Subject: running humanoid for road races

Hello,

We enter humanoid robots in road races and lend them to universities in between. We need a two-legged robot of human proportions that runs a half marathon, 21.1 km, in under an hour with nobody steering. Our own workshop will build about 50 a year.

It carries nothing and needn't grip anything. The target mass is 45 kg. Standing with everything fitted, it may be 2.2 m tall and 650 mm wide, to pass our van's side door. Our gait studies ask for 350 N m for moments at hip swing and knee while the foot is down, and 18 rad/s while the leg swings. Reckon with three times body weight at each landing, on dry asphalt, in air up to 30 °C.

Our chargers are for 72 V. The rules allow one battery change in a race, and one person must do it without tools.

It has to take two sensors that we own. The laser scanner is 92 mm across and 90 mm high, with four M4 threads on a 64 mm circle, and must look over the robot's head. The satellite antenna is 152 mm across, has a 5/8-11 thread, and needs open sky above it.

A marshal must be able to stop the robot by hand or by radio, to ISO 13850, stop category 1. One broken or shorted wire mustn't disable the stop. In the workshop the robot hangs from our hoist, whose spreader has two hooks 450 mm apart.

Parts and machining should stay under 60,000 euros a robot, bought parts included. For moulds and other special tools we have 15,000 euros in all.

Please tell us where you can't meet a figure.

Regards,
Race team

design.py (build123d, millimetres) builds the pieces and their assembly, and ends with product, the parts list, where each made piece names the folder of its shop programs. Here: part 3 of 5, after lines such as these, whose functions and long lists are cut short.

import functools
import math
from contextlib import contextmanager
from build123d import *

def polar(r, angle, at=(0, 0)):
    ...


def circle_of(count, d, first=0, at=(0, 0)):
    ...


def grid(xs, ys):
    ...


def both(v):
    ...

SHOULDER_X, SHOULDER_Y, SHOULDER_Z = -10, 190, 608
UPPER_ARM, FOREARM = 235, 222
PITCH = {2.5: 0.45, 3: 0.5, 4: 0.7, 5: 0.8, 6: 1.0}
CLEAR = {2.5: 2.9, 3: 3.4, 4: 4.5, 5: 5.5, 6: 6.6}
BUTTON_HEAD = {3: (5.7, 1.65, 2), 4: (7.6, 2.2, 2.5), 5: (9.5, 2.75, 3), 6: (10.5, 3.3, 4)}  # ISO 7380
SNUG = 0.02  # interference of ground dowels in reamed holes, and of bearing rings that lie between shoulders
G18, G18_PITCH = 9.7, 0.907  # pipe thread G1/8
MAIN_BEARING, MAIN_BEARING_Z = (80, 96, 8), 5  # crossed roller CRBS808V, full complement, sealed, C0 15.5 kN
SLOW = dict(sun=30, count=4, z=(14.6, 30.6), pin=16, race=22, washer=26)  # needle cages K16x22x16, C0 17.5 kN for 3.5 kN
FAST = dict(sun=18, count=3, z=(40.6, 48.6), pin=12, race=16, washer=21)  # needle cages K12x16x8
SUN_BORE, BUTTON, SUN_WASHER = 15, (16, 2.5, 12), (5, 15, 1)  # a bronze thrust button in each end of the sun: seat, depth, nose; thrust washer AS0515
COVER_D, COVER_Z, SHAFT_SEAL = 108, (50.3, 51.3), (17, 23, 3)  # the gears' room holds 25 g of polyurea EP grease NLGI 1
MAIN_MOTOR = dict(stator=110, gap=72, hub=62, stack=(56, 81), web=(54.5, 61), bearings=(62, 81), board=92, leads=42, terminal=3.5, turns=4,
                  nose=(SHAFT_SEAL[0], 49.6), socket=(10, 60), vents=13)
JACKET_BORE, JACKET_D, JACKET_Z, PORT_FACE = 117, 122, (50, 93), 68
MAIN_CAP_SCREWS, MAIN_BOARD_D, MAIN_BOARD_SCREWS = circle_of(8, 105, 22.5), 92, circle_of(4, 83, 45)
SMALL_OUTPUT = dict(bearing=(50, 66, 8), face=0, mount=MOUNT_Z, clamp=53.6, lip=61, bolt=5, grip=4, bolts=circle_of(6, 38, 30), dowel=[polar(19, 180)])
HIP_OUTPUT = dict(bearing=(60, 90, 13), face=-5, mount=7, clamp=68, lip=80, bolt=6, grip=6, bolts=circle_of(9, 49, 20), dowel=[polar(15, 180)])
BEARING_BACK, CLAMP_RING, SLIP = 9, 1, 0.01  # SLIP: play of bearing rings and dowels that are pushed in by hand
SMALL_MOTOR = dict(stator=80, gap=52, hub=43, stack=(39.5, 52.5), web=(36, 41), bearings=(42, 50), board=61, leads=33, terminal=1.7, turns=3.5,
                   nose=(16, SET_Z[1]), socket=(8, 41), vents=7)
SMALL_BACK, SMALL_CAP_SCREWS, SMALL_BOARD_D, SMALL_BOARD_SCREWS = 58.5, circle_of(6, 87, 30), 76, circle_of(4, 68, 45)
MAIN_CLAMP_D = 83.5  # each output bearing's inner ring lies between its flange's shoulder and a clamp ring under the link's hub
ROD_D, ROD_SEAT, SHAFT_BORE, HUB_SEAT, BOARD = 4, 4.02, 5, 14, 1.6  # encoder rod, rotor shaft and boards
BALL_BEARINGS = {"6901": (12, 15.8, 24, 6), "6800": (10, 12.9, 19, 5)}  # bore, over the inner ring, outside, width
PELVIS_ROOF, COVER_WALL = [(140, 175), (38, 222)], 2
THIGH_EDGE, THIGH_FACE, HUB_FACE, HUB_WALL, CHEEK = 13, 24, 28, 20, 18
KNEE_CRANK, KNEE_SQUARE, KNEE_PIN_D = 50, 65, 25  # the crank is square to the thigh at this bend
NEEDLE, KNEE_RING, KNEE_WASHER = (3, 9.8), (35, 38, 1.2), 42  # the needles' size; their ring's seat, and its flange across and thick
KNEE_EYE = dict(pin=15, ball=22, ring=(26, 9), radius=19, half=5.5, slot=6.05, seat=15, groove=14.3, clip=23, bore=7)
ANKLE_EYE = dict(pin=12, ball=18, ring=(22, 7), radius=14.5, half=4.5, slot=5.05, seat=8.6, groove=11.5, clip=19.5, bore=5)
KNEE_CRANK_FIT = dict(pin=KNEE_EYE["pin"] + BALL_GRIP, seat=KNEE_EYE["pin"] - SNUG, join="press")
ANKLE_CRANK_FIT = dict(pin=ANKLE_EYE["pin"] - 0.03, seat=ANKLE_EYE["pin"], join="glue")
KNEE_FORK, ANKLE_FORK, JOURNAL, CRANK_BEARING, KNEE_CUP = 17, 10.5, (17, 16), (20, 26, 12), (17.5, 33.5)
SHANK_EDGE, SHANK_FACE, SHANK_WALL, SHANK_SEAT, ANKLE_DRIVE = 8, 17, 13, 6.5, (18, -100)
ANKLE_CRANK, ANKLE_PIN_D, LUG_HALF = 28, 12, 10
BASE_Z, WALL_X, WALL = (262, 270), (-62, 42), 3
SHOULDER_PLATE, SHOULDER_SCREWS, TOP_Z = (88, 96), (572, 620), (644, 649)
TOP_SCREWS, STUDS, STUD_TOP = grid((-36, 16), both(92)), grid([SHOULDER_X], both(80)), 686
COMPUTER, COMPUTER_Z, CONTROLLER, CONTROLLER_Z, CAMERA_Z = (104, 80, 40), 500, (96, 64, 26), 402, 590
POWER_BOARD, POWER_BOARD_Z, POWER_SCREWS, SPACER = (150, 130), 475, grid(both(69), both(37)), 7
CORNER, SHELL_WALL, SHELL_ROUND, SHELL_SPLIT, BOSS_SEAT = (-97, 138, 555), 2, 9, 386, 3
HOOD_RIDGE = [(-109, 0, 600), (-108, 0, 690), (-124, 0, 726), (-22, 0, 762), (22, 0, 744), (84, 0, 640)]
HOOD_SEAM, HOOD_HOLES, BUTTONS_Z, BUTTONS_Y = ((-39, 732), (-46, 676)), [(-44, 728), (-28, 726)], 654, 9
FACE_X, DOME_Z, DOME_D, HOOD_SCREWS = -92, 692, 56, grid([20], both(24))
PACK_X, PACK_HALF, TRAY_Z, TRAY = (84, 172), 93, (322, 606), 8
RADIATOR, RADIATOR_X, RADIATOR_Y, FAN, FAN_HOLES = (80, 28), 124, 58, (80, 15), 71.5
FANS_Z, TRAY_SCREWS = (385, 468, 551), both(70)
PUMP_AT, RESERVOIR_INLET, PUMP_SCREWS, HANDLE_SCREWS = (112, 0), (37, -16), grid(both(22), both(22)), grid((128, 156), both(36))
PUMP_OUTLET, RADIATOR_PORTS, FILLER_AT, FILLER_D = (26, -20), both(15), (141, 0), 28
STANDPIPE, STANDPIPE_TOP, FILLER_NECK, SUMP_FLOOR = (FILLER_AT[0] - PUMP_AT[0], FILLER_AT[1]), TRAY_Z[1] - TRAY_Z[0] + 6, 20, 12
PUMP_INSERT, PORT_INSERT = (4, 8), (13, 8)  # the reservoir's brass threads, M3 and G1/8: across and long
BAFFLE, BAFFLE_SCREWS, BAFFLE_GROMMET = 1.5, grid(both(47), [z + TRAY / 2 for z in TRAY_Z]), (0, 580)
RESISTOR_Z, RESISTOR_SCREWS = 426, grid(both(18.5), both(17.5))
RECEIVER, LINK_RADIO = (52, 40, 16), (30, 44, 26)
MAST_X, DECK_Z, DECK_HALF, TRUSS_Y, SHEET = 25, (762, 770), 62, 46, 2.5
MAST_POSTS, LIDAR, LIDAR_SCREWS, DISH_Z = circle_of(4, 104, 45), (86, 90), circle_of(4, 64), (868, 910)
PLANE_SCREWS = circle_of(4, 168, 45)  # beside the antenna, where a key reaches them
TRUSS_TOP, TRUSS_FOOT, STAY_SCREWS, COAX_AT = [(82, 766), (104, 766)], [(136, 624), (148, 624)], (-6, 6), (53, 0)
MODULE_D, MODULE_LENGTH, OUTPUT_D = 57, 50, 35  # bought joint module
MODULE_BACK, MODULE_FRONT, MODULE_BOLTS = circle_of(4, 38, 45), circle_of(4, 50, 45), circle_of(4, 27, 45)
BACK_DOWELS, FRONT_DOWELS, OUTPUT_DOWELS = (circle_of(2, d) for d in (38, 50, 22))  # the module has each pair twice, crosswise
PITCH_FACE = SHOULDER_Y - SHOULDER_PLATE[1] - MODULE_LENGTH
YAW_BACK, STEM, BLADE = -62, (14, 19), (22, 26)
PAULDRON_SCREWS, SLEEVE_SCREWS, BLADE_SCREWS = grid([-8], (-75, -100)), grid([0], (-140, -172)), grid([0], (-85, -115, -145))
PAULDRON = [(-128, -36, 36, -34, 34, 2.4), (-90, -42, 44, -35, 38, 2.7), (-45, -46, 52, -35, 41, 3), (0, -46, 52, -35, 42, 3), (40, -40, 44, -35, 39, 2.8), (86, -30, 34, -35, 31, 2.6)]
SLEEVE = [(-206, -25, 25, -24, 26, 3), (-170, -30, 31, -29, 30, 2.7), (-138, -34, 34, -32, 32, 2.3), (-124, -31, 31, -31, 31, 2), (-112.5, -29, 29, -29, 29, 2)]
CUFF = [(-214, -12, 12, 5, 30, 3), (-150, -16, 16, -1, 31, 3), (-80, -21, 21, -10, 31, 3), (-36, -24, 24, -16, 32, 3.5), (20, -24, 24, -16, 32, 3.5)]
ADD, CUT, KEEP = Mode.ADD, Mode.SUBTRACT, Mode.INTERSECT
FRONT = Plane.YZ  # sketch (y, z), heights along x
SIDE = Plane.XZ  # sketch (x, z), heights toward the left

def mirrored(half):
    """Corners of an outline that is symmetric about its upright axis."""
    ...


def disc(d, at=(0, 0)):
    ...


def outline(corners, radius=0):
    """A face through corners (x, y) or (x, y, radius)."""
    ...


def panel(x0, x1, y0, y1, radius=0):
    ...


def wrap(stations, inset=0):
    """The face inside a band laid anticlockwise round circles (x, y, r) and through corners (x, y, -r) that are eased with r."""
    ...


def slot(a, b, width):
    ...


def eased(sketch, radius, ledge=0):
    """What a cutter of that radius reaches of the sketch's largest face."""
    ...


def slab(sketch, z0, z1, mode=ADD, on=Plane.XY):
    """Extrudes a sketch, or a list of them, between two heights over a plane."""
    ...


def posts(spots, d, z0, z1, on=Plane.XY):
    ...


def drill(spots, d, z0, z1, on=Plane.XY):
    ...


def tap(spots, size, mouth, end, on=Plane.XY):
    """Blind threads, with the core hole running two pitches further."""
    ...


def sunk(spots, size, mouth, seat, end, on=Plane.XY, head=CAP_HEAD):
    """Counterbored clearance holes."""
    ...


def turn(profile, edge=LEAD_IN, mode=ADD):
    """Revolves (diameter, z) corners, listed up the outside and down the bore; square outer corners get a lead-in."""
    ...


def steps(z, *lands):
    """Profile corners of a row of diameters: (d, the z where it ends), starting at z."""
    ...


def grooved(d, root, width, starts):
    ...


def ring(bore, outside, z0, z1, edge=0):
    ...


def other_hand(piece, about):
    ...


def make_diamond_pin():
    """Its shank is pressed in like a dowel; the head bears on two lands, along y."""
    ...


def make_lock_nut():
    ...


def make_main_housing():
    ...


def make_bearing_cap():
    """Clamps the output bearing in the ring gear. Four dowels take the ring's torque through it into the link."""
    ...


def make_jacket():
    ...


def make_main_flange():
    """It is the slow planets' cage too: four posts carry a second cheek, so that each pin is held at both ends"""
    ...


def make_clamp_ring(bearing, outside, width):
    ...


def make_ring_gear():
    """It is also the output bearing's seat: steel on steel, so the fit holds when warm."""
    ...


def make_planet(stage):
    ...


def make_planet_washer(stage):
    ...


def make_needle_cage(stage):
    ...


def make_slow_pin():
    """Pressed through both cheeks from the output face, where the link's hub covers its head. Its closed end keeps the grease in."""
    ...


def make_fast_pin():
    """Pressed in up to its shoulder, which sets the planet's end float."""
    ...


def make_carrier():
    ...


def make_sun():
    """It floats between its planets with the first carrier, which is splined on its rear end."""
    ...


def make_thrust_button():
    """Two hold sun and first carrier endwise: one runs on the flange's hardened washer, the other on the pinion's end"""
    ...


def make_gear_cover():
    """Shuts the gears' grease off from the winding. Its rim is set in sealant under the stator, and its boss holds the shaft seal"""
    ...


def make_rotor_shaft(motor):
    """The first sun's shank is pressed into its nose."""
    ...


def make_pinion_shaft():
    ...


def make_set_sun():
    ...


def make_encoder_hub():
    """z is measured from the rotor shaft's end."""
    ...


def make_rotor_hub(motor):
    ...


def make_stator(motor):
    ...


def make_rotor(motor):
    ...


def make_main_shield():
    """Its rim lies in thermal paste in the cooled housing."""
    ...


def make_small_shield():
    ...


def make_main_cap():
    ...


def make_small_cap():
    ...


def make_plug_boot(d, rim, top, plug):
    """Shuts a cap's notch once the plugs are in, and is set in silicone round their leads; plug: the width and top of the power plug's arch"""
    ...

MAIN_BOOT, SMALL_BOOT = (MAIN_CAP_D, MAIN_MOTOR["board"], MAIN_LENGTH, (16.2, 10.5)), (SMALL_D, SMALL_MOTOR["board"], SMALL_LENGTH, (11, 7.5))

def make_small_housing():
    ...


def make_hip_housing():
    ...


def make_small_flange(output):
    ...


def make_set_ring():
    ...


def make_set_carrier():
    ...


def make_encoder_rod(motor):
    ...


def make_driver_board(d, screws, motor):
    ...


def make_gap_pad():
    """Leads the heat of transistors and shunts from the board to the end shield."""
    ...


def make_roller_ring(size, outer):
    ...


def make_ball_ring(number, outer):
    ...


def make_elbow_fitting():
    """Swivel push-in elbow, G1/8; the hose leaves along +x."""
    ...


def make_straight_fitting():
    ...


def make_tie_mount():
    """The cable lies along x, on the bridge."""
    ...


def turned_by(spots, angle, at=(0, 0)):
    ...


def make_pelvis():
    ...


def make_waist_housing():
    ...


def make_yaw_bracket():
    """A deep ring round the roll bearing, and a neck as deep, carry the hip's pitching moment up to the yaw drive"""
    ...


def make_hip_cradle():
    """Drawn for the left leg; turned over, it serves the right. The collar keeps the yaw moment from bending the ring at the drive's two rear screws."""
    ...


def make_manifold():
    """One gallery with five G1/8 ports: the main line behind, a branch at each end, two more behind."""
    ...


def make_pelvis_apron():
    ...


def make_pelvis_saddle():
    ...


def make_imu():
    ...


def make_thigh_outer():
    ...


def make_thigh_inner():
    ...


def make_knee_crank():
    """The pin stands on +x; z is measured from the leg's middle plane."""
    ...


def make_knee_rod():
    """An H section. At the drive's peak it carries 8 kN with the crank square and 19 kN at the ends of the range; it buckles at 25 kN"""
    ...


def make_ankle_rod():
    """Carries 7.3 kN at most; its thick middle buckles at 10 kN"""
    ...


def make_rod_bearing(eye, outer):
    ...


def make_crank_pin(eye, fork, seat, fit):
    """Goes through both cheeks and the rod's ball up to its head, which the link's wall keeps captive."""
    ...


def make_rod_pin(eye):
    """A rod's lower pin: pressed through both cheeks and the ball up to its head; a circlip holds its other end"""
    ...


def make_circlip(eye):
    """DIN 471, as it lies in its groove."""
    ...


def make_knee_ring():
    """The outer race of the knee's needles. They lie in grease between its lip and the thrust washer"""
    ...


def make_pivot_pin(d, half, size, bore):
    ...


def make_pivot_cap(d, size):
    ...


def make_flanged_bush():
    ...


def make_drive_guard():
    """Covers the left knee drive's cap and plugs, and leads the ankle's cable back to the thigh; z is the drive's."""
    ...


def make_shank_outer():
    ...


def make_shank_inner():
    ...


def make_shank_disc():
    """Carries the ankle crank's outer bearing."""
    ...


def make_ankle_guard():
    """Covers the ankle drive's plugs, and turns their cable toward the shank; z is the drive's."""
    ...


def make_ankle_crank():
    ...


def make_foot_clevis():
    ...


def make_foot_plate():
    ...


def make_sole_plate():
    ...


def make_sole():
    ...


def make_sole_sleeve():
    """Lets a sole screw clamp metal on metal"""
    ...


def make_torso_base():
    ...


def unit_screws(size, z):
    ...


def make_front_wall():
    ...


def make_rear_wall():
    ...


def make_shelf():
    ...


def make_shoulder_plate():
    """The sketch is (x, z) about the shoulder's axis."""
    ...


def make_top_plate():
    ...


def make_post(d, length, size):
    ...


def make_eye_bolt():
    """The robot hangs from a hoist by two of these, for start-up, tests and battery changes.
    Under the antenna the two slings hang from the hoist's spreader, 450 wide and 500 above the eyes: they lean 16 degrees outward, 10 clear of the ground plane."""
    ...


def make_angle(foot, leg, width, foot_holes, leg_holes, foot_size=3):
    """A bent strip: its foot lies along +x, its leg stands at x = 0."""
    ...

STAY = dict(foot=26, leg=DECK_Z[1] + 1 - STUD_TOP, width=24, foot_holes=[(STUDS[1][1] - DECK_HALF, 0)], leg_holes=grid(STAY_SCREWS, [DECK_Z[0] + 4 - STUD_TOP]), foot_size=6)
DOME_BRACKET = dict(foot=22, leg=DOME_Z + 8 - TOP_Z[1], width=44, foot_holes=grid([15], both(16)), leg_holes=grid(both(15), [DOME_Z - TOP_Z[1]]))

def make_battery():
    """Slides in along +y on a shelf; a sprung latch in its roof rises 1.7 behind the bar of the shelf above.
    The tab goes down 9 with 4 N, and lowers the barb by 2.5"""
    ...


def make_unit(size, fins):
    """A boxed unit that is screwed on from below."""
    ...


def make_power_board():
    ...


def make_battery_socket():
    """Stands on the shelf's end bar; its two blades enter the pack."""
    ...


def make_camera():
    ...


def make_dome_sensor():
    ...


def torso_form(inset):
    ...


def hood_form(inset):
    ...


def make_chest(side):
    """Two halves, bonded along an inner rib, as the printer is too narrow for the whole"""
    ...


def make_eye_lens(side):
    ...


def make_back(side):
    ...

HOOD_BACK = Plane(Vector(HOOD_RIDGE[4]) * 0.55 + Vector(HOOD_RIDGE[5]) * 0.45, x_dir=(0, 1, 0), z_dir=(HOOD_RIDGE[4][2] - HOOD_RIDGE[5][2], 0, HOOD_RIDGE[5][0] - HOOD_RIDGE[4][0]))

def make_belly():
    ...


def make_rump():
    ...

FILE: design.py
def make_hood():
    with BuildPart() as part:
        add(hood_form(0))
        add(hood_form(SHELL_WALL), mode=CUT)
        slab(outline([(-170, 560), (-100, 560), *((x, z) for x, _, z in HOOD_RIDGE[:3]), (-128, 738), (-170, 738)]), -90, 90, CUT, SIDE)
        add(torso_form(-0.3), mode=CUT)
        slab(panel(79, 99, -90, 90), 560, 700, CUT)
        slab(panel(-21, 21, -70, -27, 4), -4, 1, CUT, HOOD_BACK)  # the recess under the stop receiver
        with BuildPart(mode=Mode.PRIVATE) as seam:
            slab(slot(*HOOD_SEAM, 0.8), -90, 90, ADD, SIDE)
            add(hood_form(0.6), mode=CUT)
        add(seam.part, mode=CUT)
        drill(HOOD_HOLES, CLEAR[3], -90, 90, SIDE)
        with BuildPart(mode=Mode.PRIVATE) as bosses:
            posts(HOOD_SCREWS, 10, TOP_Z[1], 770)
            add(hood_form(SHELL_WALL / 2), mode=KEEP)
        add(bosses.part)
        sunk(HOOD_SCREWS, 3, 770, TOP_Z[1] + 3, TOP_Z[1])
    return part.part


def make_face():
    with BuildPart() as part:
        slab(panel(-70, 70, 600, 750), FACE_X - 2.5, FACE_X, ADD, FRONT)
        add(hood_form(SHELL_WALL + 0.4), mode=KEEP)
        add(torso_form(-0.5), mode=CUT)
        posts([(0, DOME_Z)], DOME_D + 4, FACE_X - 6, FACE_X, FRONT)
        drill([(0, DOME_Z)], 48.3, FACE_X - 6, FACE_X, FRONT)
    return part.part


def make_stop_button():
    with BuildPart() as part:
        turn([(0, -24)] + steps(-24, (14, -10), (16, 0), (20, 7)) + [(26, 7), (26, 15, 4), (0, 15)])
    return part.part


def make_push_button():
    with BuildPart() as part:
        turn([(0, -14)] + steps(-14, (10, -9), (12, 0), (14, 1.5)) + [(10, 1.5), (10, 0.8), (9, 0.8), (9, 1.8, 0.5), (0, 1.8)], 0)
    return part.part


def make_ring_nut(thread, outside, high):
    with BuildPart() as part:
        slab(disc(outside) - disc(thread), 0, high)
        slab(panel(-outside, outside, -1.5, 1.5), high - 1.5, high, CUT)
    return part.part


def make_pod(size):
    with BuildPart() as part:
        slab(panel(*both(size[0] / 2), *both(size[1] / 2), 6), 0, size[2])
        fillet(part.faces().sort_by(Axis.Z)[-1].edges(), 3)
    return part.part


# ---------------------------------------------------------------- Backpack

RADIATOR_SCREWS = grid([RADIATOR_X + dx for dx in both(32)], both(RADIATOR_Y))


def tray_blank():
    front, rear = WALL_X[1] + WALL, PACK_X[1] - 4
    slab(Rot(0, 0, -90) * outline(mirrored([(76, front, 1), (76, rear, 6)])), 0, TRAY)
    slab(panel(front - 10, PACK_X[0], -63, 63, 6), 0, TRAY, CUT)
    tap([(y, TRAY / 2) for y, _ in BAFFLE_SCREWS[::2]], 3, PACK_X[0], PACK_X[0] + 8, FRONT)
    drill(RADIATOR_SCREWS, CLEAR[4], 0, TRAY)
    tap(grid(TRAY_SCREWS, [TRAY / 2]), 4, front, front + 9, FRONT)
    tap(grid(both(20), [TRAY / 2]), 3, rear, rear - 7, FRONT)


def make_lower_tray():
    with BuildPart() as part:
        tray_blank()
        slab([panel(RADIATOR_X - 25, RADIATOR_X + 25, y - 12, y + 12, 6) for y in both(RADIATOR_Y)], 0, TRAY, CUT)
        slab([panel(x0, x1, y - 7, y + 7, 6) for x0, x1 in ((88, 106), (118, 162)) for y in both(35)], 0, TRAY, CUT)
        slab([panel(PUMP_AT[0] - 22, PUMP_AT[0] + 22, -14, 14, 6), panel(PUMP_AT[0] + 27, PUMP_AT[0] + 47, -25, 25, 6)], 0, TRAY, CUT)
        drill(turned_by(PUMP_SCREWS, 0, PUMP_AT), CLEAR[3], 0, TRAY)
        drill(grid([PUMP_AT[0]], both(36)), 3, 0, TRAY)
    return part.part


def make_upper_tray():
    with BuildPart() as part:
        tray_blank()
        slab([panel(126, 156, -28, 28, 6)] + [panel(102, 146, y - 13, y + 13, 6) for y in both(RADIATOR_Y)] + [panel(89, 118, y - 12, y + 12, 6) for y in both(27)], 0, TRAY, CUT)
        drill(RADIATOR_SCREWS, 8, TRAY - 3, TRAY)
        drill(HANDLE_SCREWS, 4, 0, TRAY)
    return part.part


def make_air_baffle():
    """Shuts the room between the radiators off from boards and batteries; the sketch is (y, z) of the torso"""
    top = TRAY_Z[1] + TRAY
    with BuildPart() as part:
        slab(panel(-53, 53, TRAY_Z[0], top, 3), 0, BAFFLE)
        slab([slot((y, 586), (y, top), 14) for y in both(27)], 0, BAFFLE, CUT)  # cables to the mast and the stop receiver
        drill([BAFFLE_GROMMET], 16.5, 0, BAFFLE)
        drill(BAFFLE_SCREWS + turned_by(RESISTOR_SCREWS, 0, (0, RESISTOR_Z)), CLEAR[3], 0, BAFFLE)
    return part.part


def make_brake_resistor():
    """Stands on the baffle, in the radiators' air; its leads leave along +y"""
    with BuildPart() as part:
        slab(panel(-23.5, 23.5, -32.5, 32.5), 0, 4)
        slab(panel(-13.5, 13.5, -32.5, 32.5), 4, 26)
        slab([panel(x - 1, x + 1, -33, 33) for x in range(-10, 11, 4)], 23, 26, CUT)
        drill(RESISTOR_SCREWS, 3, 0, 4)
    return part.part


def fan_screws():
    return [(dx, z + dz) for z in FANS_Z for dx, dz in zip(both(FAN_HOLES / 2), both(FAN_HOLES / 2))]

def make_radiator():
    """The fans' side is -y; two G1/8 ports look down, and a bleed screw stands on the top tank."""
    (wide, thick), (low, high) = RADIATOR, (TRAY_Z[0] + TRAY, TRAY_Z[1])
    with BuildPart() as part:
        slab(panel(-wide / 2, wide / 2, -thick / 2, thick / 2, 1), low, high)
        slab([panel(x - 3, x + 3, low + 22, high - 22) for x in range(-28, 29, 8)], -thick, thick, CUT, SIDE)  # finned air ways
        drill(grid(RADIATOR_PORTS, [0]), G18, low, low + 10)
        posts([(0, 0)], 8, high, high + 6)
        slab(panel(-4, 4, -0.5, 0.5), high + 4.5, high + 6, CUT)
        for z, way in ((low, 1), (high, -1)):
            drill(grid(both(32), [0]), 4, z, z + 10 * way)
        drill(fan_screws(), 3, thick / 2 - 7, thick / 2, SIDE)
    return part.part


def make_fan():
    side, thick = FAN
    with BuildPart() as part:
        slab(panel(-side / 2, side / 2, -side / 2, side / 2, 4), 0, thick)
        slab([outline([polar(15, a), polar(38, a + 14), polar(38, a + 28), polar(38, a + 42), polar(15, a + 30)]) for a in range(0, 360, 45)], 0, thick, CUT)
        drill(grid(both(FAN_HOLES / 2), both(FAN_HOLES / 2)), CLEAR[3], 0, thick)
    return part.part


def make_pump():
    """Hangs under the tray; its outlet points to the rear, its inlet up into the reservoir, with an O-ring that isn't drawn"""
    with BuildPart() as part:
        slab(panel(-26, 26, -26, 26, 4), -4, 0)
        turn([(0, -34)] + steps(-34, (44, 0), (12, TRAY + 6)) + [(0, TRAY + 6)], 1)
        posts([(0, PUMP_OUTLET[1])], 15, 18, PUMP_OUTLET[0], FRONT)
        drill([(0, PUMP_OUTLET[1])], 6, 0, PUMP_OUTLET[0], FRONT)
        drill([(0, PUMP_OUTLET[1])], G18, PUMP_OUTLET[0] - 7, PUMP_OUTLET[0], FRONT)  # G1/8
        drill([(0, 0)], 8, -20, TRAY + 6)
        drill([(0, 0)], 36, -24, -16)
        drill(PUMP_SCREWS, CLEAR[3], -4, 0)
    return part.part


def make_reservoir():
    """A sump with a standpipe, 150 ml, whose plug stands over the backpack's roof: the highest point of the circuit"""
    with BuildPart() as part:
        slab(panel(-26, 46, -26, 26, 4), 0, 22)
        posts([STANDPIPE], FILLER_D, 22, STANDPIPE_TOP)
        slab(panel(-24, 44, -24, 24, 2), SUMP_FLOOR, 20, CUT)
        drill([STANDPIPE], FILLER_D - 3, 20, STANDPIPE_TOP - 10)
        drill([STANDPIPE], FILLER_NECK, STANDPIPE_TOP - 10, STANDPIPE_TOP)
        drill([RESERVOIR_INLET], PORT_INSERT[0] + 0.2, 0, PORT_INSERT[1])
        drill([RESERVOIR_INLET], 8, 0, SUMP_FLOOR)
        drill([(0, 0)], 12.2, 0, SUMP_FLOOR)
        drill(PUMP_SCREWS, PUMP_INSERT[0], 0, PUMP_INSERT[1] + 2)
    return part.part


def make_filler_plug():
    """Its vent valve isn't drawn"""
    with BuildPart() as part:
        turn([(0, -8)] + steps(-8, (FILLER_NECK + 0.6, 0), (FILLER_D - 4, 8)) + [(0, 8)], 1)
    return part.part


def make_pump_guard():
    with BuildPart() as part:
        slab(panel(-30, 30, -30, 30, 6), -42, 0)
        slab(slot((0, -36), (0, 36), 11), -3, 0)
        slab(panel(-28, 28, -28, 28, 4), -40, 0, CUT)
        slab(panel(-8, 8, -29, 0), -31, 31, CUT, FRONT)  # outlet and leads
        mesh = [panel(u - 2.5, u + 2.5, z - 3, z + 3) for u in range(-20, 21, 8) for z in range(-34, -9, 8)]
        for on in (FRONT, SIDE):
            slab(mesh, -31, 31, CUT, on)
        drill(grid([0], both(36)), CLEAR[3], -3, 0)
    return part.part


def make_backpack():
    """The air crosses it: in by the right fans, through both radiators, and out by the left fans"""
    (front, rear), low, top = PACK_X, TRAY_Z[0] - 3, TRAY_Z[1] + TRAY
    plan = lambda wall: Rot(0, 0, -90) * outline(mirrored([(PACK_HALF - wall, front - wall), (PACK_HALF - wall, rear - wall, 10 - wall)]))
    with BuildPart() as part:
        slab(plan(0), low, top + 2)
        slab(plan(2), low, top, CUT)
        bars = [Rot(0, 0, a) * panel(-40, 40, -1.2, 1.2) for a in (45, 135)]
        grille = [Pos(RADIATOR_X, z) * f for d in (72, 56, 40) for f in (disc(d) - disc(d - 11) - bars).faces() for z in FANS_Z]
        slab(grille, -PACK_HALF, PACK_HALF, CUT, SIDE)
        screws = grid(both(20), [z + TRAY / 2 for z in TRAY_Z])
        posts(screws, 7.5, rear - 4, rear, FRONT)
        slab(panel(-68, 68, 340, 596, 5), rear - 0.7, rear, CUT, FRONT)  # rear panel
        slab(outline([(rear - 1, 331), (rear + 3, 331), (rear + 7, 335), (rear + 7, 339), (rear - 1, 339)]), -68, 68, ADD, SIDE)  # its ledge
        for side in (-1, 1):  # seams between the fans
            slab([panel(front, front + 78, z - 0.6, z + 0.6) for z in (sum(FANS_Z[:2]) / 2, sum(FANS_Z[1:]) / 2)], side * (PACK_HALF - 0.6), side * PACK_HALF, CUT, SIDE)
        drill(screws, CLEAR[3], rear - 4, rear, FRONT)
        slab([panel(RADIATOR_X + RADIATOR[0] / 2 + 0.4, rear - 1, y - 1, y + 1) for y in both(RADIATOR_Y)], TRAY_Z[0] + TRAY + 1, TRAY_Z[1] - 1)  # no air passes behind the radiators
        ends, fans = (FANS_Z[0] - FAN[0] / 2, FANS_Z[-1] + FAN[0] / 2), RADIATOR_Y + RADIATOR[1] / 2 + FAN[1]
        for side in (-1, 1):  # a shroud round each row of fans, notched to slide over their screws
            slab(panel(front, front + 82, ends[0] - 1, ends[1] + 1) - panel(front + 1.2, front + 79, ends[0] + 1, ends[1] - 1), side * (fans + 0.4), side * (PACK_HALF - 1), ADD, SIDE)
            slab([panel(front, front + 2, z - 3.2, z + 3.2) for _, z in fan_screws()], side * fans, side * (fans + 2), CUT, SIDE)
        slab([slot((0, y), (x, y), 11) for x, y in HANDLE_SCREWS[2:]], top, top + 2, CUT)  # it slides off past the handle's feet
        slab([slot((0, 0), FILLER_AT, FILLER_D + 1), panel(0, 114, -36, 36, 6)], top, top + 2, CUT)  # filler, cables to the mast
        drill(grid([RADIATOR_X], both(RADIATOR_Y)), 8, top, top + 2)  # over the bleed screws
    return part.part


def make_handle():
    low = TRAY_Z[1] + TRAY + 2.5
    with BuildPart() as part:
        slab(Rot(0, 0, -90) * outline(mirrored([(28, 178, 8), (28, 120, 3), (TRUSS_Y, 120, 3), (TRUSS_Y, 178, 8), (74, 178, 7), (74, 194, 7)])), low, low + 13.5)
        slab([slot(a, b, 10) for a, b in zip(HANDLE_SCREWS, HANDLE_SCREWS[2:])], low - 2.5, low)  # feet, through the case's roof
        slab(slot((186, -66), (186, 66), 11), low, low + 10.5, CUT)
        sunk(HANDLE_SCREWS, 4, low + 13.5, low + 5.5, low - 2.5)
        for y in both(TRUSS_Y):
            tap(TRUSS_FOOT, 3, y, y - math.copysign(7, y), SIDE)
    return part.part


# ---------------------------------------------------------------- Mast

def make_mast_deck():
    screws = turned_by(MAST_POSTS + LIDAR_SCREWS, 0, (MAST_X, 0))
    with BuildPart() as part:
        slab(Rot(0, 0, -90) * outline(mirrored([(30, -32), (DECK_HALF, -26, 2), (DECK_HALF, 8), (TRUSS_Y, 56), (TRUSS_Y, 112, 4)]), 10), *DECK_Z)
        slab([panel(76, 106, -32, 32, 6), disc(46, (MAST_X, 0))], *DECK_Z, CUT)
        for side in (-1, 1):  # hollowed from below
            room = outline([(x, side * y) for x, y in ((-28, 0), (-28, 28), (-23, 52), (14, 52), (54, 42), (73, 42), (73, 0))]) - panel(-99, 99, -2, 2)
            slab([eased(bay, 4.2) for bay in (room - [disc(12, p) for p in screws] - disc(52, (MAST_X, 0))).faces() if bay.area > 200], DECK_Z[0], DECK_Z[1] - 2, CUT)
        sunk(screws, 4, DECK_Z[0], DECK_Z[0] + 4.5, DECK_Z[1])
        for side in (-1, 1):
            tap(TRUSS_TOP, 3, side * TRUSS_Y, side * (TRUSS_Y - 7), SIDE)
            tap([(SHOULDER_X + dx, DECK_Z[0] + 4) for dx in STAY_SCREWS], 3, side * DECK_HALF, side * (DECK_HALF - 7), SIDE)
    return part.part


def make_mast_truss():
    """A lattice of three rails and six rungs; the sketch is (x, z) of the torso."""
    rails = [((76, 766), (34, 748), (64, 694)), ((82, 766), (74, 750), (104, 662)), ((106, 766), (109, 756), (150, 624))]
    rungs = [((76, 766), (106, 766)), ((40, 737), (114, 740)), ((52, 716), (123, 711)), ((64, 694), (132, 683)), ((104, 662), (141, 654)), ((64, 694), (134, 624))]
    with BuildPart() as part:
        slab([slot(a, b, 7) for rail in rails for a, b in zip(rail, rail[1:])] + [slot(a, b, 5.5) for a, b in rungs], 0, SHEET)
        slab([slot(*TRUSS_TOP, 11), slot(*TRUSS_FOOT, 12)], 0, SHEET)
        drill(TRUSS_TOP + TRUSS_FOOT, CLEAR[3], 0, SHEET)
    return part.part


def make_lidar():
    d, high = LIDAR
    with BuildPart() as part:
        turn([(0, 0)] + steps(0, (d + 6, 28), (d, 34), (d - 4, 64), (d, high)) + [(0, high)], 1)
        drill(LIDAR_SCREWS, 4, 0, 8)
    return part.part


def make_antenna_dish():
    high = DISH_Z[1] - DISH_Z[0]
    with BuildPart() as part:
        turn([(70, 0), (180, 0), (230, 12, 4), (230, 28), (226.8, 28), (226.8, 13, 2), (180, 2), (70, 2)], 0)
        posts(MAST_POSTS, 14, 0, 4)
        posts(PLANE_SCREWS, 10, 0, high)
        slab([slot(polar(58.5, a), polar(82, a), 4) for a in range(45, 360, 90)], 0, 12)  # ribs
        drill(MAST_POSTS + PLANE_SCREWS, CLEAR[4], 0, high)
        drill([COAX_AT], 12, 0, high)
    return part.part


def make_ground_plane():
    with BuildPart() as part:
        slab(disc(252), 0, 1.5)
        drill(PLANE_SCREWS, CLEAR[4], 0, 1.5)
        drill([(0, 0), COAX_AT], 16.5, 0, 1.5)  # 5/8-11 mount, coaxial socket
    return part.part


def make_grommet():
    with BuildPart() as part:
        turn(steps(-1, (19, 0), (16.5, 1.5), (19, 2.5)) + steps(2.5, (12, -1)), 0)
    return part.part


def make_antenna():
    with BuildPart() as part:
        turn([(0, 0), (84, 0), (84, 5), (152, 6), (152, 26, 14), (84, 48, 90), (0, 48)], 0)
        drill([(0, 0)], 15.875, 0, 20)  # 5/8-11
    return part.part


def make_antenna_bolt():
    with BuildPart() as part:
        posts([(0, 0)], 15.875, -16, 0)
        slab(outline(circle_of(6, 27.5)), 0, 9)
    return part.part


# ---------------------------------------------------------------- Arms

def section(z, x0, x1, y0, y1, n):
    """A rounded outline across z; n is 2 for an ellipse, and more as it grows square."""
    reach = lambda c, s: (abs(c) ** n + abs(s) ** n) ** (-1 / n)
    points = [((x0 + x1 + (x1 - x0) * c * reach(c, s)) / 2, (y0 + y1 + (y1 - y0) * s * reach(c, s)) / 2, z) for c, s in circle_of(24, 2, -90)]
    return Face(Wire([Edge.make_spline(points, periodic=True, parameters=list(range(25)))]))


def flowing(rows, wall=0):
    with BuildPart() as part:
        loft([section(z, x0 + wall, x1 - wall, y0 + wall, y1 - wall, n) for z, x0, x1, y0, y1, n in rows])
    return part.part


def cover_bosses(rows, spots, seat):
    """Hollow bosses from a cover's front to its bracket."""
    with BuildPart(mode=Mode.PRIVATE) as bosses:
        posts(spots, 9.5, -60, seat, FRONT)
        add(flowing(rows, COVER_WALL / 2), mode=KEEP)
    add(bosses.part)
    sunk(spots, 3, -60, seat - 2, seat, FRONT, BUTTON_HEAD)


def make_module_case():
    with BuildPart() as part:
        turn(steps(1, *grooved(MODULE_D, MODULE_D - 1.5, 1.5, (14, 38)), (MODULE_D, MODULE_LENGTH)) + steps(MODULE_LENGTH, (10, 12.05), (OUTPUT_D + 0.1, 1)))
        for z in (15.5, 32):
            drill(circle_of(16, MODULE_D + 4, 11.25), 7, z, z + 6)  # notched bands
        drill(MODULE_BACK, 3, MODULE_LENGTH - 7, MODULE_LENGTH)
        drill(MODULE_FRONT, 3, 1, 8)
        drill(BACK_DOWELS + turned_by(BACK_DOWELS, 90), 3 + SLIP, MODULE_LENGTH - 5, MODULE_LENGTH)
        drill(FRONT_DOWELS + turned_by(FRONT_DOWELS, 90), 3 + SLIP, 1, 6)
    return part.part


def make_module_output():
    with BuildPart() as part:
        turn([(OUTPUT_D, 0), (OUTPUT_D, 12), (10, 12), (10, 0)])
        drill(MODULE_BOLTS, 3, 0, 7)
        drill(OUTPUT_DOWELS + turned_by(OUTPUT_DOWELS, 90), 3 + SLIP, 0, 5)
    return part.part


def make_shoulder_bracket():
    """A saddle on the pitch output, with a plate for the roll module's back."""
    back = MODULE_LENGTH / 2
    with BuildPart() as part:
        slab(outline([(-PITCH_FACE, -31.5, 10), (24, -31.5, 26), (24, 31.5, 26), (-PITCH_FACE, 31.5, 10)]), back, back + 4, ADD, FRONT)
        slab(outline([(-PITCH_FACE, -31.5, 10), (-6, -31.5), (-6, 31.5), (-PITCH_FACE, 31.5, 10)]) - panel(4 - PITCH_FACE, 20, -29, 29, 7.5), -back + 1, back + 4, ADD, FRONT)
        drill(MODULE_BOLTS, CLEAR[3], PITCH_FACE - 4, PITCH_FACE, SIDE)
        drill(OUTPUT_DOWELS, 3 + SLIP, PITCH_FACE - 4, PITCH_FACE, SIDE)
        drill([(0, 0)], 16, 0, PITCH_FACE, SIDE)
        drill(turned_by(BACK_DOWELS, 90), 3 + SLIP, back, back + 4, FRONT)
        drill(MODULE_BACK, CLEAR[3], back, back + 4, FRONT)
        drill([(0, 0)], 26, back, back + 4, FRONT)
        drill([(-33.5, 0)], 12, back, back + 4, FRONT)  # the arm's cable
    return part.part


def make_upper_arm():
    """Hangs on the roll output, and holds the yaw module by its back."""
    face = -MODULE_LENGTH / 2
    with BuildPart() as part:
        slab(outline(mirrored([(13, -106, 4), (20, YAW_BACK - 4, 10), (20, 20, 19)])), face - 9, face - 4.5, ADD, FRONT)
        posts([(0, 0)], OUTPUT_D, face - 9, face, FRONT)
        slab(panel(face - 9, 23, -20, 20), YAW_BACK, YAW_BACK + 4)
        sunk(MODULE_BOLTS, 3, face - 9, face - 4, face, FRONT)
        drill(OUTPUT_DOWELS, 3 + SLIP, face - 9, face, FRONT)
        drill([(0, 0)], 14, face - 9, face, FRONT)
        drill([(side * y, z) for y, z in PAULDRON_SCREWS for side in (-1, 1)], 3, face - 9, face - 4.5, FRONT)
        drill(MODULE_BACK, CLEAR[3], YAW_BACK, YAW_BACK + 4)
        drill(BACK_DOWELS, 3 + SLIP, YAW_BACK, YAW_BACK + 4)
        drill([(0, 0)], 25, YAW_BACK, YAW_BACK + 4)
    return part.part


def make_elbow_bracket():
    """Hangs on the yaw output; its ring takes the elbow module's front."""
    top = YAW_BACK - MODULE_LENGTH
    with BuildPart() as part:
        slab(panel(-14, 14, -14, STEM[1]), top - 5, top)
        slab(wrap([(0, -UPPER_ARM, MODULE_D / 2), (14, -203, -12), (14, top, -1), (-14, top, -1), (-14, -203, -12)]), -STEM[1], -STEM[0], ADD, SIDE)
        slab(slot((0, -134), (0, -178), 6), -STEM[0], 5, ADD, SIDE)  # rib
        drill(MODULE_BOLTS, CLEAR[3], top - 5, top)
        drill(OUTPUT_DOWELS, 3 + SLIP, top - 5, top)
        drill([(0, 0)], 12, top - 5, top)
        drill(SLEEVE_SCREWS, 3, -3, 3, FRONT)
        drill([(0, -UPPER_ARM)], OUTPUT_D + 3, -STEM[1], -STEM[0], SIDE)
        drill(turned_by(MODULE_FRONT, 0, (0, -UPPER_ARM)), CLEAR[3], -STEM[1], -STEM[0], SIDE)
        drill(turned_by(FRONT_DOWELS, 0, (0, -UPPER_ARM)), 3 + SLIP, -STEM[1], -STEM[0], SIDE)
    return part.part


def make_forearm_blade():
    with BuildPart() as part:
        slab(wrap([(0, 0, OUTPUT_D / 2), (0, -152, 5)]), -BLADE[1], -BLADE[0], ADD, SIDE)
        posts([(0, 0)], OUTPUT_D, -BLADE[1], -1 - STEM[0], SIDE)
        sunk(MODULE_BOLTS, 3, -BLADE[1], -5 - STEM[0], -1 - STEM[0], SIDE)
        drill(OUTPUT_DOWELS, 3 + SLIP, -BLADE[1], 0, SIDE)
        drill([(0, 0)], 14, -BLADE[1], 0, SIDE)
        drill(BLADE_SCREWS, 3, -BLADE[1], 0, SIDE)
    return part.part


def arm_seam(gap):
    """What lies under the curved seam between pauldron and sleeve, seen from the side."""
    return outline([(-60, -111 + gap), (-12, -111 + gap, 20), (14, -126 + gap, 20), (60, -120 + gap), (60, -260), (-60, -260)])


@functools.cache
def make_pauldron():
    with BuildPart() as part:
        add(flowing(PAULDRON))
        add(flowing(PAULDRON, COVER_WALL), mode=CUT)
        slab(outline([(-60, -38), (-28, -38, 4), (-24, -16, 5), (20, -10, 12), (20, 100), (-60, 100)]), -70, 70, CUT, FRONT)  # open toward the shoulder
        slab(outline([(-70, -140), (70, -140), (70, 10), (24, 34, 25), (8, 96, 7), (-70, -10)]), -60, 60, KEEP, SIDE)  # the fin
        slab(arm_seam(0), -60, 60, CUT, SIDE)
        cover_bosses(PAULDRON, PAULDRON_SCREWS, -MODULE_LENGTH / 2 - 9)
    return part.part


@functools.cache
def make_sleeve():
    with BuildPart() as part:
        add(flowing(SLEEVE))
        add(flowing(SLEEVE, COVER_WALL), mode=CUT)
        slab(outline([(-60, -113), (0, -113), (6, -122), (60, -122), (60, -146), (4, -178, 15), (-8, -200, 8), (-60, -178)]), -60, 60, KEEP, SIDE)
        slab(panel(0, 60, -6, STEM[1] + 1), -210, -100, CUT)  # slips over the bracket from the front
        cover_bosses(SLEEVE, SLEEVE_SCREWS, -3)
    return part.part


def make_forearm_cover():
    with BuildPart() as part:
        add(flowing(CUFF))
        add(flowing(CUFF, 1.6), mode=CUT)
        slab(outline([(-40, -38), (12, -38), (BLADE[0], -30), (BLADE[0], 30), (-40, 30)]), -40, 40, CUT, FRONT)  # clears the elbow module
        slab(outline(mirrored([(30, -FOREARM), (30, -4), (10, 19, 4)])), -60, 60, KEEP, SIDE)
        posts(BLADE_SCREWS, 9, -BLADE[1] - 4, -BLADE[1], SIDE)
        sunk(BLADE_SCREWS, 3, -40, -BLADE[1] - 2, -BLADE[1], SIDE, BUTTON_HEAD)
    return part.part


def make_arm_tip():
    z, x0, x1, y0, y1, _ = CUFF[0]
    with BuildPart() as part:
        slab(panel(x0, x1, y0, y1, 8), -FOREARM, z)
        fillet(part.faces().sort_by(Axis.Z)[0].edges(), 4)
        posts([(0, (y0 + y1) / 2)], 20, z, z + 6)
        drill([(0, (y0 + y1) / 2)], 14, z - 4, z + 6)
    return part.part


# ---------------------------------------------------------------- Parts list

ALLOY, SHEET_ALLOY, GEAR_STEEL, TOUGH_STEEL = "aluminium 7075-T6", "aluminium 5052-H32", "case-hardening steel 16MnCr5", "alloy steel 42CrMo4"
RED, BLACK, ANODISED, DYED = "#d8141c paint", "#1a1a1d paint", "black anodised", "#1a1a1d plastic"


def made(build, material=ALLOY, finish=ANODISED, **more):
    return build, dict(material=material, finish=finish, **more)


def bought(build, name, grams=None, material="stainless steel 304", finish="steel", **more):
    return build, dict(bought=name, **(dict(grams=grams, material=material, finish=finish) if grams else {}), **more)


def tapped(spots, size, mouth, end, on=Plane.XY):
    return [{"male": False, "d": size, "pitch": PITCH[size], "from": on.from_local_coords((*p, mouth)), "to": on.from_local_coords((*p, end))} for p in spots]


def ports(spots, mouth, end, on=Plane.XY):
    return [{"male": False, "d": G18, "pitch": G18_PITCH, "from": on.from_local_coords((*p, mouth)), "to": on.from_local_coords((*p, end))} for p in spots]


def thread(male, d, pitch, z0, z1):
    return [{"male": male, "d": d, "pitch": pitch, "from": (0, 0, z0), "to": (0, 0, z1)}]


# The main motor's winding gives 0.12 N m for each ampere rms, which lets it reach 6750 rpm on 72 V
MAIN_FRAMELESS = "frameless servo motor 110 x 25, 72 V, 4.4 N m liquid-cooled at 37 A rms, 12 N m peak at 100 A rms"
SMALL_FRAMELESS = "frameless servo motor 80 x 13, 72 V, 1.4 N m, 4.5 N m peak"
GEAR_SET = "planetary reducer set 78 x 24, two stages, 36:1, 150 N m peak, greased and shielded"
KNEE_BALL, ANKLE_BALL = (f"spherical plain bearing {size}, PTFE fabric liner" for size in ("GE15 TXGR 15x26x12", "GE12 TXGR 12x22x10"))
JOINT_MODULE = "actuator 57 x 50, 72 V, 36:1, 9 N m, 30 N m peak, with CAN driver and two encoders"
PARTS = {
    "Main housing": made(make_main_housing),
    "Main bearing cap": made(make_bearing_cap),
    "Cooling jacket": made(make_jacket, "aluminium 6061-T6"),
    "Main flange": made(make_main_flange),
    "Main clamp ring": made(lambda: make_clamp_ring(MAIN_BEARING, MAIN_CLAMP_D, MAIN_BEARING_Z), finish="aluminium"),
    "Ring gear": made(make_ring_gear, TOUGH_STEEL, "steel"),
    "Slow planet gear": made(lambda: make_planet(SLOW), GEAR_STEEL, "steel"),
    "Fast planet gear": made(lambda: make_planet(FAST), GEAR_STEEL, "steel"),
    "Slow planet pin": made(make_slow_pin, GEAR_STEEL, "steel"),
    "Fast planet pin": made(make_fast_pin, GEAR_STEEL, "steel"),
    "Slow planet washer": made(lambda: make_planet_washer(SLOW), "spring steel", "steel"),
    "Fast planet washer": made(lambda: make_planet_washer(FAST), "spring steel", "steel"),
    "Planet carrier": made(make_carrier, TOUGH_STEEL, "steel"),
    "Sun gear": made(make_sun, GEAR_STEEL, "steel"),
    "Thrust button": made(make_thrust_button, "phosphor bronze", "bronze"),
    "Gear cover": made(make_gear_cover),
    "Pinion shaft": made(make_pinion_shaft, GEAR_STEEL, "steel"),
    "Main rotor shaft": made(lambda: make_rotor_shaft(MAIN_MOTOR), GEAR_STEEL, "steel"),
    "Main rotor hub": made(lambda: make_rotor_hub(MAIN_MOTOR), finish="aluminium"),
    "Main end shield": made(make_main_shield),
    "Main encoder rod": made(lambda: make_encoder_rod(MAIN_MOTOR), "stainless steel 303", "steel"),
    "Main driver board": made(lambda: make_driver_board(MAIN_BOARD_D, MAIN_BOARD_SCREWS, MAIN_MOTOR), "FR4", "green plastic"),
    "Main cap": made(make_main_cap),
    "Small housing": made(make_small_housing),
    "Small flange": made(lambda: make_small_flange(SMALL_OUTPUT)),
    "Small clamp ring": made(lambda: make_clamp_ring(SMALL_OUTPUT["bearing"], SMALL_OUTPUT["clamp"], CLAMP_RING), "stainless steel 303", "steel"),
    "Hip housing": made(make_hip_housing),
    "Hip flange": made(lambda: make_small_flange(HIP_OUTPUT)),
    "Hip clamp ring": made(lambda: make_clamp_ring(HIP_OUTPUT["bearing"], HIP_OUTPUT["clamp"], CLAMP_RING), "stainless steel 303", "steel"),
    "Encoder hub": made(make_encoder_hub, finish="aluminium"),
    "Main plug boot": made(lambda: make_plug_boot(*MAIN_BOOT), "silicone", "black rubber"),
    "Small plug boot": made(lambda: make_plug_boot(*SMALL_BOOT), "silicone", "black rubber"),
    "Small rotor shaft": made(lambda: make_rotor_shaft(SMALL_MOTOR), TOUGH_STEEL, "steel"),
    "Small rotor hub": made(lambda: make_rotor_hub(SMALL_MOTOR), finish="aluminium"),
    "Small end shield": made(make_small_shield),
    "Small encoder rod": made(lambda: make_encoder_rod(SMALL_MOTOR), "stainless steel 303", "steel"),
    "Small driver board": made(lambda: make_driver_board(SMALL_BOARD_D, SMALL_BOARD_SCREWS, SMALL_MOTOR), "FR4", "green plastic"),
    "Small cap": made(make_small_cap),
    "Pelvis": made(make_pelvis),
    "Waist housing": made(make_waist_housing),
    "Yaw bracket": made(make_yaw_bracket),
    "Hip cradle": made(make_hip_cradle),
    "Manifold": made(make_manifold, "aluminium 6061-T6"),
    "Pelvis apron": made(make_pelvis_apron, "PA12", BLACK),
    "Pelvis saddle": made(make_pelvis_saddle, "PA12", BLACK),
    "Left thigh outer": made(make_thigh_outer, finish=RED),
    "Right thigh outer": made(lambda: other_hand(make_thigh_outer(), Plane.XY), finish=RED),
    "Left thigh inner": made(lambda: other_hand(make_thigh_inner(), Plane.XY), finish=RED),
    "Right thigh inner": made(make_thigh_inner, finish=RED),
    "Left drive guard": made(make_drive_guard, "PA12", DYED),
    "Right drive guard": made(lambda: other_hand(make_drive_guard(), Plane.XZ), "PA12", DYED),
    "Knee crank": made(make_knee_crank),
    "Knee rod": made(make_knee_rod, finish="aluminium"),
    "Knee crank pin": made(lambda: make_crank_pin(KNEE_EYE, KNEE_FORK, HUB_WALL - 1, KNEE_CRANK_FIT), GEAR_STEEL, "steel"),
    "Knee rod pin": made(lambda: make_rod_pin(KNEE_EYE), GEAR_STEEL, "steel"),
    "Knee bearing ring": made(make_knee_ring, "bearing steel 100Cr6", "steel"),
    "Knee pin": made(lambda: make_pivot_pin(KNEE_PIN_D, THIGH_FACE - 1, 6, KNEE_PIN_D - 8), GEAR_STEEL, "blackened steel"),
    "Knee pin cap": made(lambda: make_pivot_cap(KNEE_PIN_D, 6)),
    "Left shank outer": made(make_shank_outer, finish=BLACK),
    "Right shank outer": made(lambda: other_hand(make_shank_outer(), Plane.XY), finish=BLACK),
    "Left shank inner": made(lambda: other_hand(make_shank_inner(), Plane.XY), finish=BLACK),
    "Right shank inner": made(make_shank_inner, finish=BLACK),
    "Shank disc": made(make_shank_disc),
    "Ankle guard": made(make_ankle_guard, "PA12", DYED),
    "Ankle crank": made(make_ankle_crank),
    "Ankle rod": made(make_ankle_rod, finish="aluminium"),
    "Ankle crank pin": made(lambda: make_crank_pin(ANKLE_EYE, ANKLE_FORK, SHANK_WALL - 1, ANKLE_CRANK_FIT), GEAR_STEEL, "steel"),
    "Ankle rod pin": made(lambda: make_rod_pin(ANKLE_EYE), GEAR_STEEL, "steel"),
    "Ankle pin": made(lambda: make_pivot_pin(ANKLE_PIN_D, SHANK_FACE, 5, ANKLE_PIN_D - 5), TOUGH_STEEL, "blackened steel"),
    "Ankle pin cap": made(lambda: make_pivot_cap(ANKLE_PIN_D, 5)),
    "Foot clevis": made(make_foot_clevis),
    "Foot plate": made(make_foot_plate),
    "Sole plate": made(make_sole_plate),
    "Sole": made(make_sole, "rubber NR", "black rubber"),
    "Sole sleeve": made(make_sole_sleeve, "stainless steel 303", "steel"),
    "Torso base": made(make_torso_base),
    "Front wall": made(make_front_wall),
    "Rear wall": made(make_rear_wall),
    "Battery shelf": made(make_shelf),
    "Power board": made(make_power_board, "FR4", "green plastic"),
    "Shoulder plate": made(make_shoulder_plate),
    "Top plate": made(make_top_plate),
    "Mast stud": made(lambda: make_post(12, STUD_TOP - TOP_Z[1], 6)),
    "Dome bracket": made(lambda: make_angle(**DOME_BRACKET), SHEET_ALLOY),
    "Left chest shell": made(lambda: make_chest(-1), "PA12", RED),
    "Right chest shell": made(lambda: make_chest(1), "PA12", RED),
    "Left eye lens": made(lambda: make_eye_lens(-1), "resin", "#16222c plastic"),
    "Right eye lens": made(lambda: make_eye_lens(1), "resin", "#16222c plastic"),
    "Left back shell": made(lambda: make_back(-1), "PA12", RED),
    "Right back shell": made(lambda: make_back(1), "PA12", RED),
    "Belly shell": made(make_belly, "PA12", BLACK),
    "Rump shell": made(make_rump, "PA12", BLACK),
    "Hood": made(make_hood, "PA12", RED),
    "Face plate": made(make_face, "PA12", DYED),
    "Lower tray": made(make_lower_tray),
    "Upper tray": made(make_upper_tray),
    "Air baffle": made(make_air_baffle, SHEET_ALLOY, "aluminium"),
    "Reservoir": made(make_reservoir, "PA12", BLACK),
    "Pump guard": made(make_pump_guard, "PA12", DYED),
    "Backpack case": made(make_backpack, "PA12", DYED),
    "Carrying handle": made(make_handle),
    "Mast deck": made(make_mast_deck),
    "Mast truss": made(make_mast_truss),
    "Mast stay": made(lambda: make_angle(**STAY), SHEET_ALLOY),
    "Mast post": made(lambda: make_post(8, DISH_Z[0] - DECK_Z[1], 4)),
    "Antenna dish": made(make_antenna_dish, "cast polyurethane", DYED),
    "Ground plane": made(make_ground_plane, SHEET_ALLOY, "#e08a62 paint"),
    "Shoulder bracket": made(make_shoulder_bracket),
    "Upper arm": made(make_upper_arm),
    "Elbow bracket": made(make_elbow_bracket),
    "Forearm blade": made(make_forearm_blade),
    "Left pauldron": made(lambda: other_hand(make_pauldron(), Plane.XZ), "PA12", RED),
    "Right pauldron": made(make_pauldron, "PA12", RED),
    "Left arm cover": made(lambda: other_hand(make_sleeve(), Plane.XZ), "PA12", RED),
    "Right arm cover": made(make_sleeve, "PA12", RED),
    "Forearm cover": made(make_forearm_cover, "PA12", RED),
    "Arm tip": made(make_arm_tip, "PA12", DYED),
    "Main stator": bought(lambda: make_stator(MAIN_MOTOR), MAIN_FRAMELESS, 760, "copper", "copper"),
    "Main rotor": bought(lambda: make_rotor(MAIN_MOTOR), MAIN_FRAMELESS, 175),
    "Small stator": bought(lambda: make_stator(SMALL_MOTOR), SMALL_FRAMELESS, 230, "copper", "copper"),
    "Small rotor": bought(lambda: make_rotor(SMALL_MOTOR), SMALL_FRAMELESS, 58),
    "Reducer ring": bought(make_set_ring, GEAR_SET, 135),
    "Reducer carrier": bought(make_set_carrier, GEAR_SET, 320),
    "Reducer sun": bought(make_set_sun, GEAR_SET, 4),
    "Main bearing outer": bought(lambda: make_roller_ring(MAIN_BEARING, True), "crossed roller bearing CRBS808VUU 80x96x8", 68),

    "Main bearing inner": bought(lambda: make_roller_ring(MAIN_BEARING, False), "crossed roller bearing CRBS808VUU 80x96x8", 58),
    "Small bearing outer": bought(lambda: make_roller_ring(SMALL_OUTPUT["bearing"], True), "crossed roller bearing CRBS508VUU 50x66x8", 44),
    "Small bearing inner": bought(lambda: make_roller_ring(SMALL_OUTPUT["bearing"], False), "crossed roller bearing CRBS508VUU 50x66x8", 36),
    "Hip bearing outer": bought(lambda: make_roller_ring(HIP_OUTPUT["bearing"], True), "crossed roller bearing RB6013UU 60x90x13", 165),
    "Hip bearing inner": bought(lambda: make_roller_ring(HIP_OUTPUT["bearing"], False), "crossed roller bearing RB6013UU 60x90x13", 135),
    **{f"Bearing {n} {half}": bought(functools.partial(make_ball_ring, n, half == "outer"), f"BEARING {n}") for n in BALL_BEARINGS for half in ("outer", "inner")},
    "Slow needle cage": bought(lambda: make_needle_cage(SLOW), "needle roller bearing K16x22x16", 12),
    "Needle cage": bought(lambda: make_needle_cage(FAST), "needle roller bearing K12x16x8", 3),
    "Sun thrust washer": bought(lambda: ring(*SUN_WASHER[:2], 0, SUN_WASHER[2]), "thrust washer AS0515 5x15x1", 1),
    "Shaft seal": bought(lambda: ring(*SHAFT_SEAL[:2], 0, SHAFT_SEAL[2]), "lip seal G17x23x3, NBR", 1.3, "rubber NBR", "black rubber"),
    "Jacket O-ring": bought(lambda: Torus((JACKET_BORE - 1.15) / 2, 0.75), "O-ring 114x1.5 EPDM", 1, "rubber EPDM", "black rubber"),
    "Rotor encoder magnet": bought(lambda: ring(10.05, 15, 0, 3), "ring magnet 15x10x3, four poles", 2),  # four poles leave no field on the axis, where the output is read
    "Output encoder magnet": bought(lambda: ring(0, ROD_D, 0, 2), "encoder disc magnet 4x2, diametric", 0.2),
    "Elbow fitting": bought(make_elbow_fitting, "push-in elbow G1/8 for hose 8x6", 12, "acetal (POM)", DYED, threads=thread(True, G18, G18_PITCH, 0, -5)),
    "Straight fitting": bought(make_straight_fitting, "push-in fitting G1/8 for hose 8x6", 9, "acetal (POM)", DYED, threads=thread(True, G18, G18_PITCH, 0, -5)),
    "Knee needle bearing": bought(lambda: ring(KNEE_PIN_D + SNUG, KNEE_PIN_D + 2 * NEEDLE[0], 0, NEEDLE[1]), "needle roller bearing row, 29 needles DIN 5402 3x9.8", 16),
    "Knee crank bearing": bought(lambda: ring(CRANK_BEARING[0] + 0.03, CRANK_BEARING[1], *KNEE_CUP), "needle roller bearing HN2016 20x26x16, full complement", 22),
    "Crank needle bearing": bought(lambda: ring(CRANK_BEARING[0] + 0.03, CRANK_BEARING[1], 0, CRANK_BEARING[2]), "needle roller bearing HK2012 20x26x12", 14),
    "Crank inner ring": bought(lambda: ring(JOURNAL[0], CRANK_BEARING[0], 0, JOURNAL[1], 0.3), "hardened inner ring IR17x20x16", 11),
    "Knee thrust washer": bought(lambda: ring(KNEE_PIN_D + 0.2, KNEE_WASHER, 0, 1), "thrust washer AS2542 25x42x1", 7),
    "Knee rod bearing outer": bought(lambda: make_rod_bearing(KNEE_EYE, True), KNEE_BALL, 13),
    "Knee rod bearing inner": bought(lambda: make_rod_bearing(KNEE_EYE, False), KNEE_BALL, 15),
    "Ankle rod bearing outer": bought(lambda: make_rod_bearing(ANKLE_EYE, True), ANKLE_BALL, 8),
    "Ankle rod bearing inner": bought(lambda: make_rod_bearing(ANKLE_EYE, False), ANKLE_BALL, 9),
    "Diamond pin": bought(make_diamond_pin, "diamond locating pin, hardened, shank 5 m6 x 6, head 4.97 x 4", 1.3, "bearing steel 100Cr6"),
    "Knee circlip": bought(lambda: make_circlip(KNEE_EYE), "circlip DIN 471 15x1", 0.7, "spring steel", "blackened steel", flexible=True),
    "Ankle circlip": bought(lambda: make_circlip(ANKLE_EYE), "circlip DIN 471 12x1", 0.5, "spring steel", "blackened steel", flexible=True),
    "Ankle bush": bought(make_flanged_bush, "flanged bush 12x14x9, PTFE-lined", 4.5, "phosphor bronze", "bronze"),
    "Module case": bought(make_module_case, JOINT_MODULE, 250, ALLOY, ANODISED, threads=tapped(MODULE_BACK, 3, MODULE_LENGTH, MODULE_LENGTH - 7) + tapped(MODULE_FRONT, 3, 1, 8)),
    "Module output": bought(make_module_output, JOINT_MODULE, 50, ALLOY, "aluminium", threads=tapped(MODULE_BOLTS, 3, 0, 7)),
    "Inertial sensor": bought(make_imu, "inertial measurement unit, 12 V 0.5 W, CAN", 15, ALLOY, "orange paint"),
    "Battery": bought(make_battery, "Li-ion battery pack 72 V 460 Wh with BMS, thermistor, power button and latch", 2000, "PC-ABS V0", DYED),
    "Battery socket": bought(make_battery_socket, "blade battery connector, two poles, 100 V 60 A", 18, "PA6-GF30", DYED),
    "Tie mount": bought(make_tie_mount, "cable tie mount 11x11, bonded with epoxy", 0.4, "PA6", DYED),
    "Gap pad": bought(make_gap_pad, "thermal gap pad 67x26x1, die-cut, 6 W/m K", 4.5, "silicone", "#8090a0 rubber"),
    "Lock nut M4": bought(make_lock_nut, "ISO10511 M4"),
    "Board spacer": bought(lambda: ring(3.2, 6, 0, SPACER), "spacer 6x3.2x7, nylon", 0.2, "PA6", "white plastic"),
    "Navigation computer": bought(lambda: make_unit(COMPUTER, 14), "embedded GPU computer 12 V 15 W with RTK receiver", 380, ALLOY, "aluminium", threads=tapped(unit_screws(COMPUTER, 0), 3, 0, 7)),
    "Motion controller": bought(lambda: make_unit(CONTROLLER, 8), "real-time controller 12 V 8 W, five CAN FD ports", 150, ALLOY, "aluminium", threads=tapped(unit_screws(CONTROLLER, 0), 3, 0, 7)),
    "Chest camera": bought(make_camera, "USB camera 29 x 29 with lens, 1 W", 50, ALLOY, DYED, threads=tapped(grid(both(10), [0]), 3, 0, 7)),
    "Dome sensor": bought(make_dome_sensor, "hemispherical lidar 12 V 3 W", 190, "PC", "#0c0e12 plastic", threads=tapped(grid(both(15), [0]), 3, 0, 7)),
    "Mast lidar": bought(make_lidar, "360 degree lidar 12 V 7 W", 370, ALLOY, "#34343c paint", threads=tapped(LIDAR_SCREWS, 4, 0, 8)),
    "Antenna": bought(make_antenna, "GNSS survey antenna 152, 5/8-11", 240, "ASA", "white plastic", threads=thread(False, 15.875, 2.309, 0, 20)),
    "Grommet": bought(make_grommet, "rubber grommet 12 x 16.5 x 1.5", 0.6, "rubber EPDM", "black rubber"),
    "Antenna bolt": bought(make_antenna_bolt, "hexagon bolt 5/8-11 x 16, aluminium", 20, ALLOY, "aluminium", threads=thread(True, 15.875, 2.309, 0, -16)),
    "Stop button": bought(make_stop_button, "emergency stop switch 16 mm, two positive-opening normally closed contacts, 3 A", 18, "PA6", "red plastic", threads=thread(True, 16, 1, 0, -10)),
    "Stop button nut": bought(lambda: make_ring_nut(16, 21, 4), "slotted ring nut M16x1", 2, "PA6", DYED, threads=thread(False, 16, 1, 0, 4)),
    "Push button": bought(make_push_button, "push button switch 12 mm, normally open, 2 A", 5, "aluminium 6061-T6", "aluminium", threads=thread(True, 12, 0.75, 0, -9)),
    "Push button nut": bought(lambda: make_ring_nut(12, 16, 3), "slotted ring nut M12x0.75", 0.6, "aluminium 6061-T6", "aluminium", threads=thread(False, 12, 0.75, 0, 3)),
    "Lifting eye": bought(make_eye_bolt, "eye bolt M6 x 11, stainless, 75 kg", 24, threads=thread(True, 6, 1, 0, -11)),
    "Brake resistor": bought(make_brake_resistor, "aluminium-housed brake resistor 2.7 ohm 100 W with leads", 115, "aluminium 6063-T6", "aluminium", threads=tapped(RESISTOR_SCREWS, 3, 0, 4)),
    "Stop receiver": bought(lambda: make_pod(RECEIVER), "radio stop receiver 12 V 0.5 W, two safety contacts held closed by the sender's heartbeat", 35, "ABS", "#26365a plastic"),
    "Link radio": bought(lambda: make_pod(LINK_RADIO), "USB radio modem for RTK corrections, 1 W", 35, "ABS", DYED),
    "Radiator": bought(make_radiator, "brazed aluminium radiator 240 x 80 x 28 with bleed screw", 260, "aluminium 3003-H14", BLACK,
                       threads=tapped(fan_screws(), 3, RADIATOR[1] / 2, RADIATOR[1] / 2 - 7, SIDE) + tapped(grid(both(32), [0]), 4, TRAY_Z[0] + TRAY, TRAY_Z[0] + TRAY + 10) + tapped(grid(both(32), [0]), 4, TRAY_Z[1], TRAY_Z[1] - 10)
                       + ports(grid(RADIATOR_PORTS, [0]), TRAY_Z[0] + TRAY, TRAY_Z[0] + TRAY + 10)),
    "Fan": bought(make_fan, "fan 80x80x15 12 V 2 W", 45, "PBT-GF30", DYED),
    "Pump": bought(make_pump, "coolant pump with suspended rotor, 12 V 18 W, 6 L/min", 110, "PPS-GF40", DYED, threads=ports([(0, PUMP_OUTLET[1])], PUMP_OUTLET[0], PUMP_OUTLET[0] - 7, FRONT)),
    "Filler plug": bought(make_filler_plug, "push-in rubber plug for a 20 bore, with vent valve", 7, "rubber EPDM", "black rubber"),
    "Pump insert": bought(lambda: ring(3, PUMP_INSERT[0], -PUMP_INSERT[1], 0), f"INSERT M3x{PUMP_INSERT[1]}"),
    "Port insert": bought(lambda: ring(G18, PORT_INSERT[0], 0, PORT_INSERT[1]), "brass threaded insert G1/8, 13 x 8", 4, "brass C360", "brass", threads=ports([(0, 0)], 0, PORT_INSERT[1])),
}

# ---------------------------------------------------------------- Links and joints

FRAMES, AXES, BODIES, COPIES = {}, {}, {"pelvis": []}, {}
JOINTS, JOINS, COUPLES, LOOPS, DRIVES, ORDER = [], [], [], [], [], [[]]
HARNESSES, BOARDS, BOOTS, MODULES, HOSE_ENDS = [], {}, {}, {}, {}
X, Y, Z = Vector(1, 0, 0), Vector(0, 1, 0), Vector(0, 0, 1)


def point(frame, *at):
    return (frame * Pos(*at)).position


def heading(frame, way):
    return point(frame, *way) - frame.position


def facing(at, z, x=None):
    return Plane(origin=at, x_dir=x, z_dir=z).location


def hinge(name, on, frame, axis=Z, **more):
    BODIES[name] = []
    JOINTS.append({"name": name, "type": "hinge", "on": on, "moves": name, "at": frame.position, "axis": heading(frame, axis), **more})
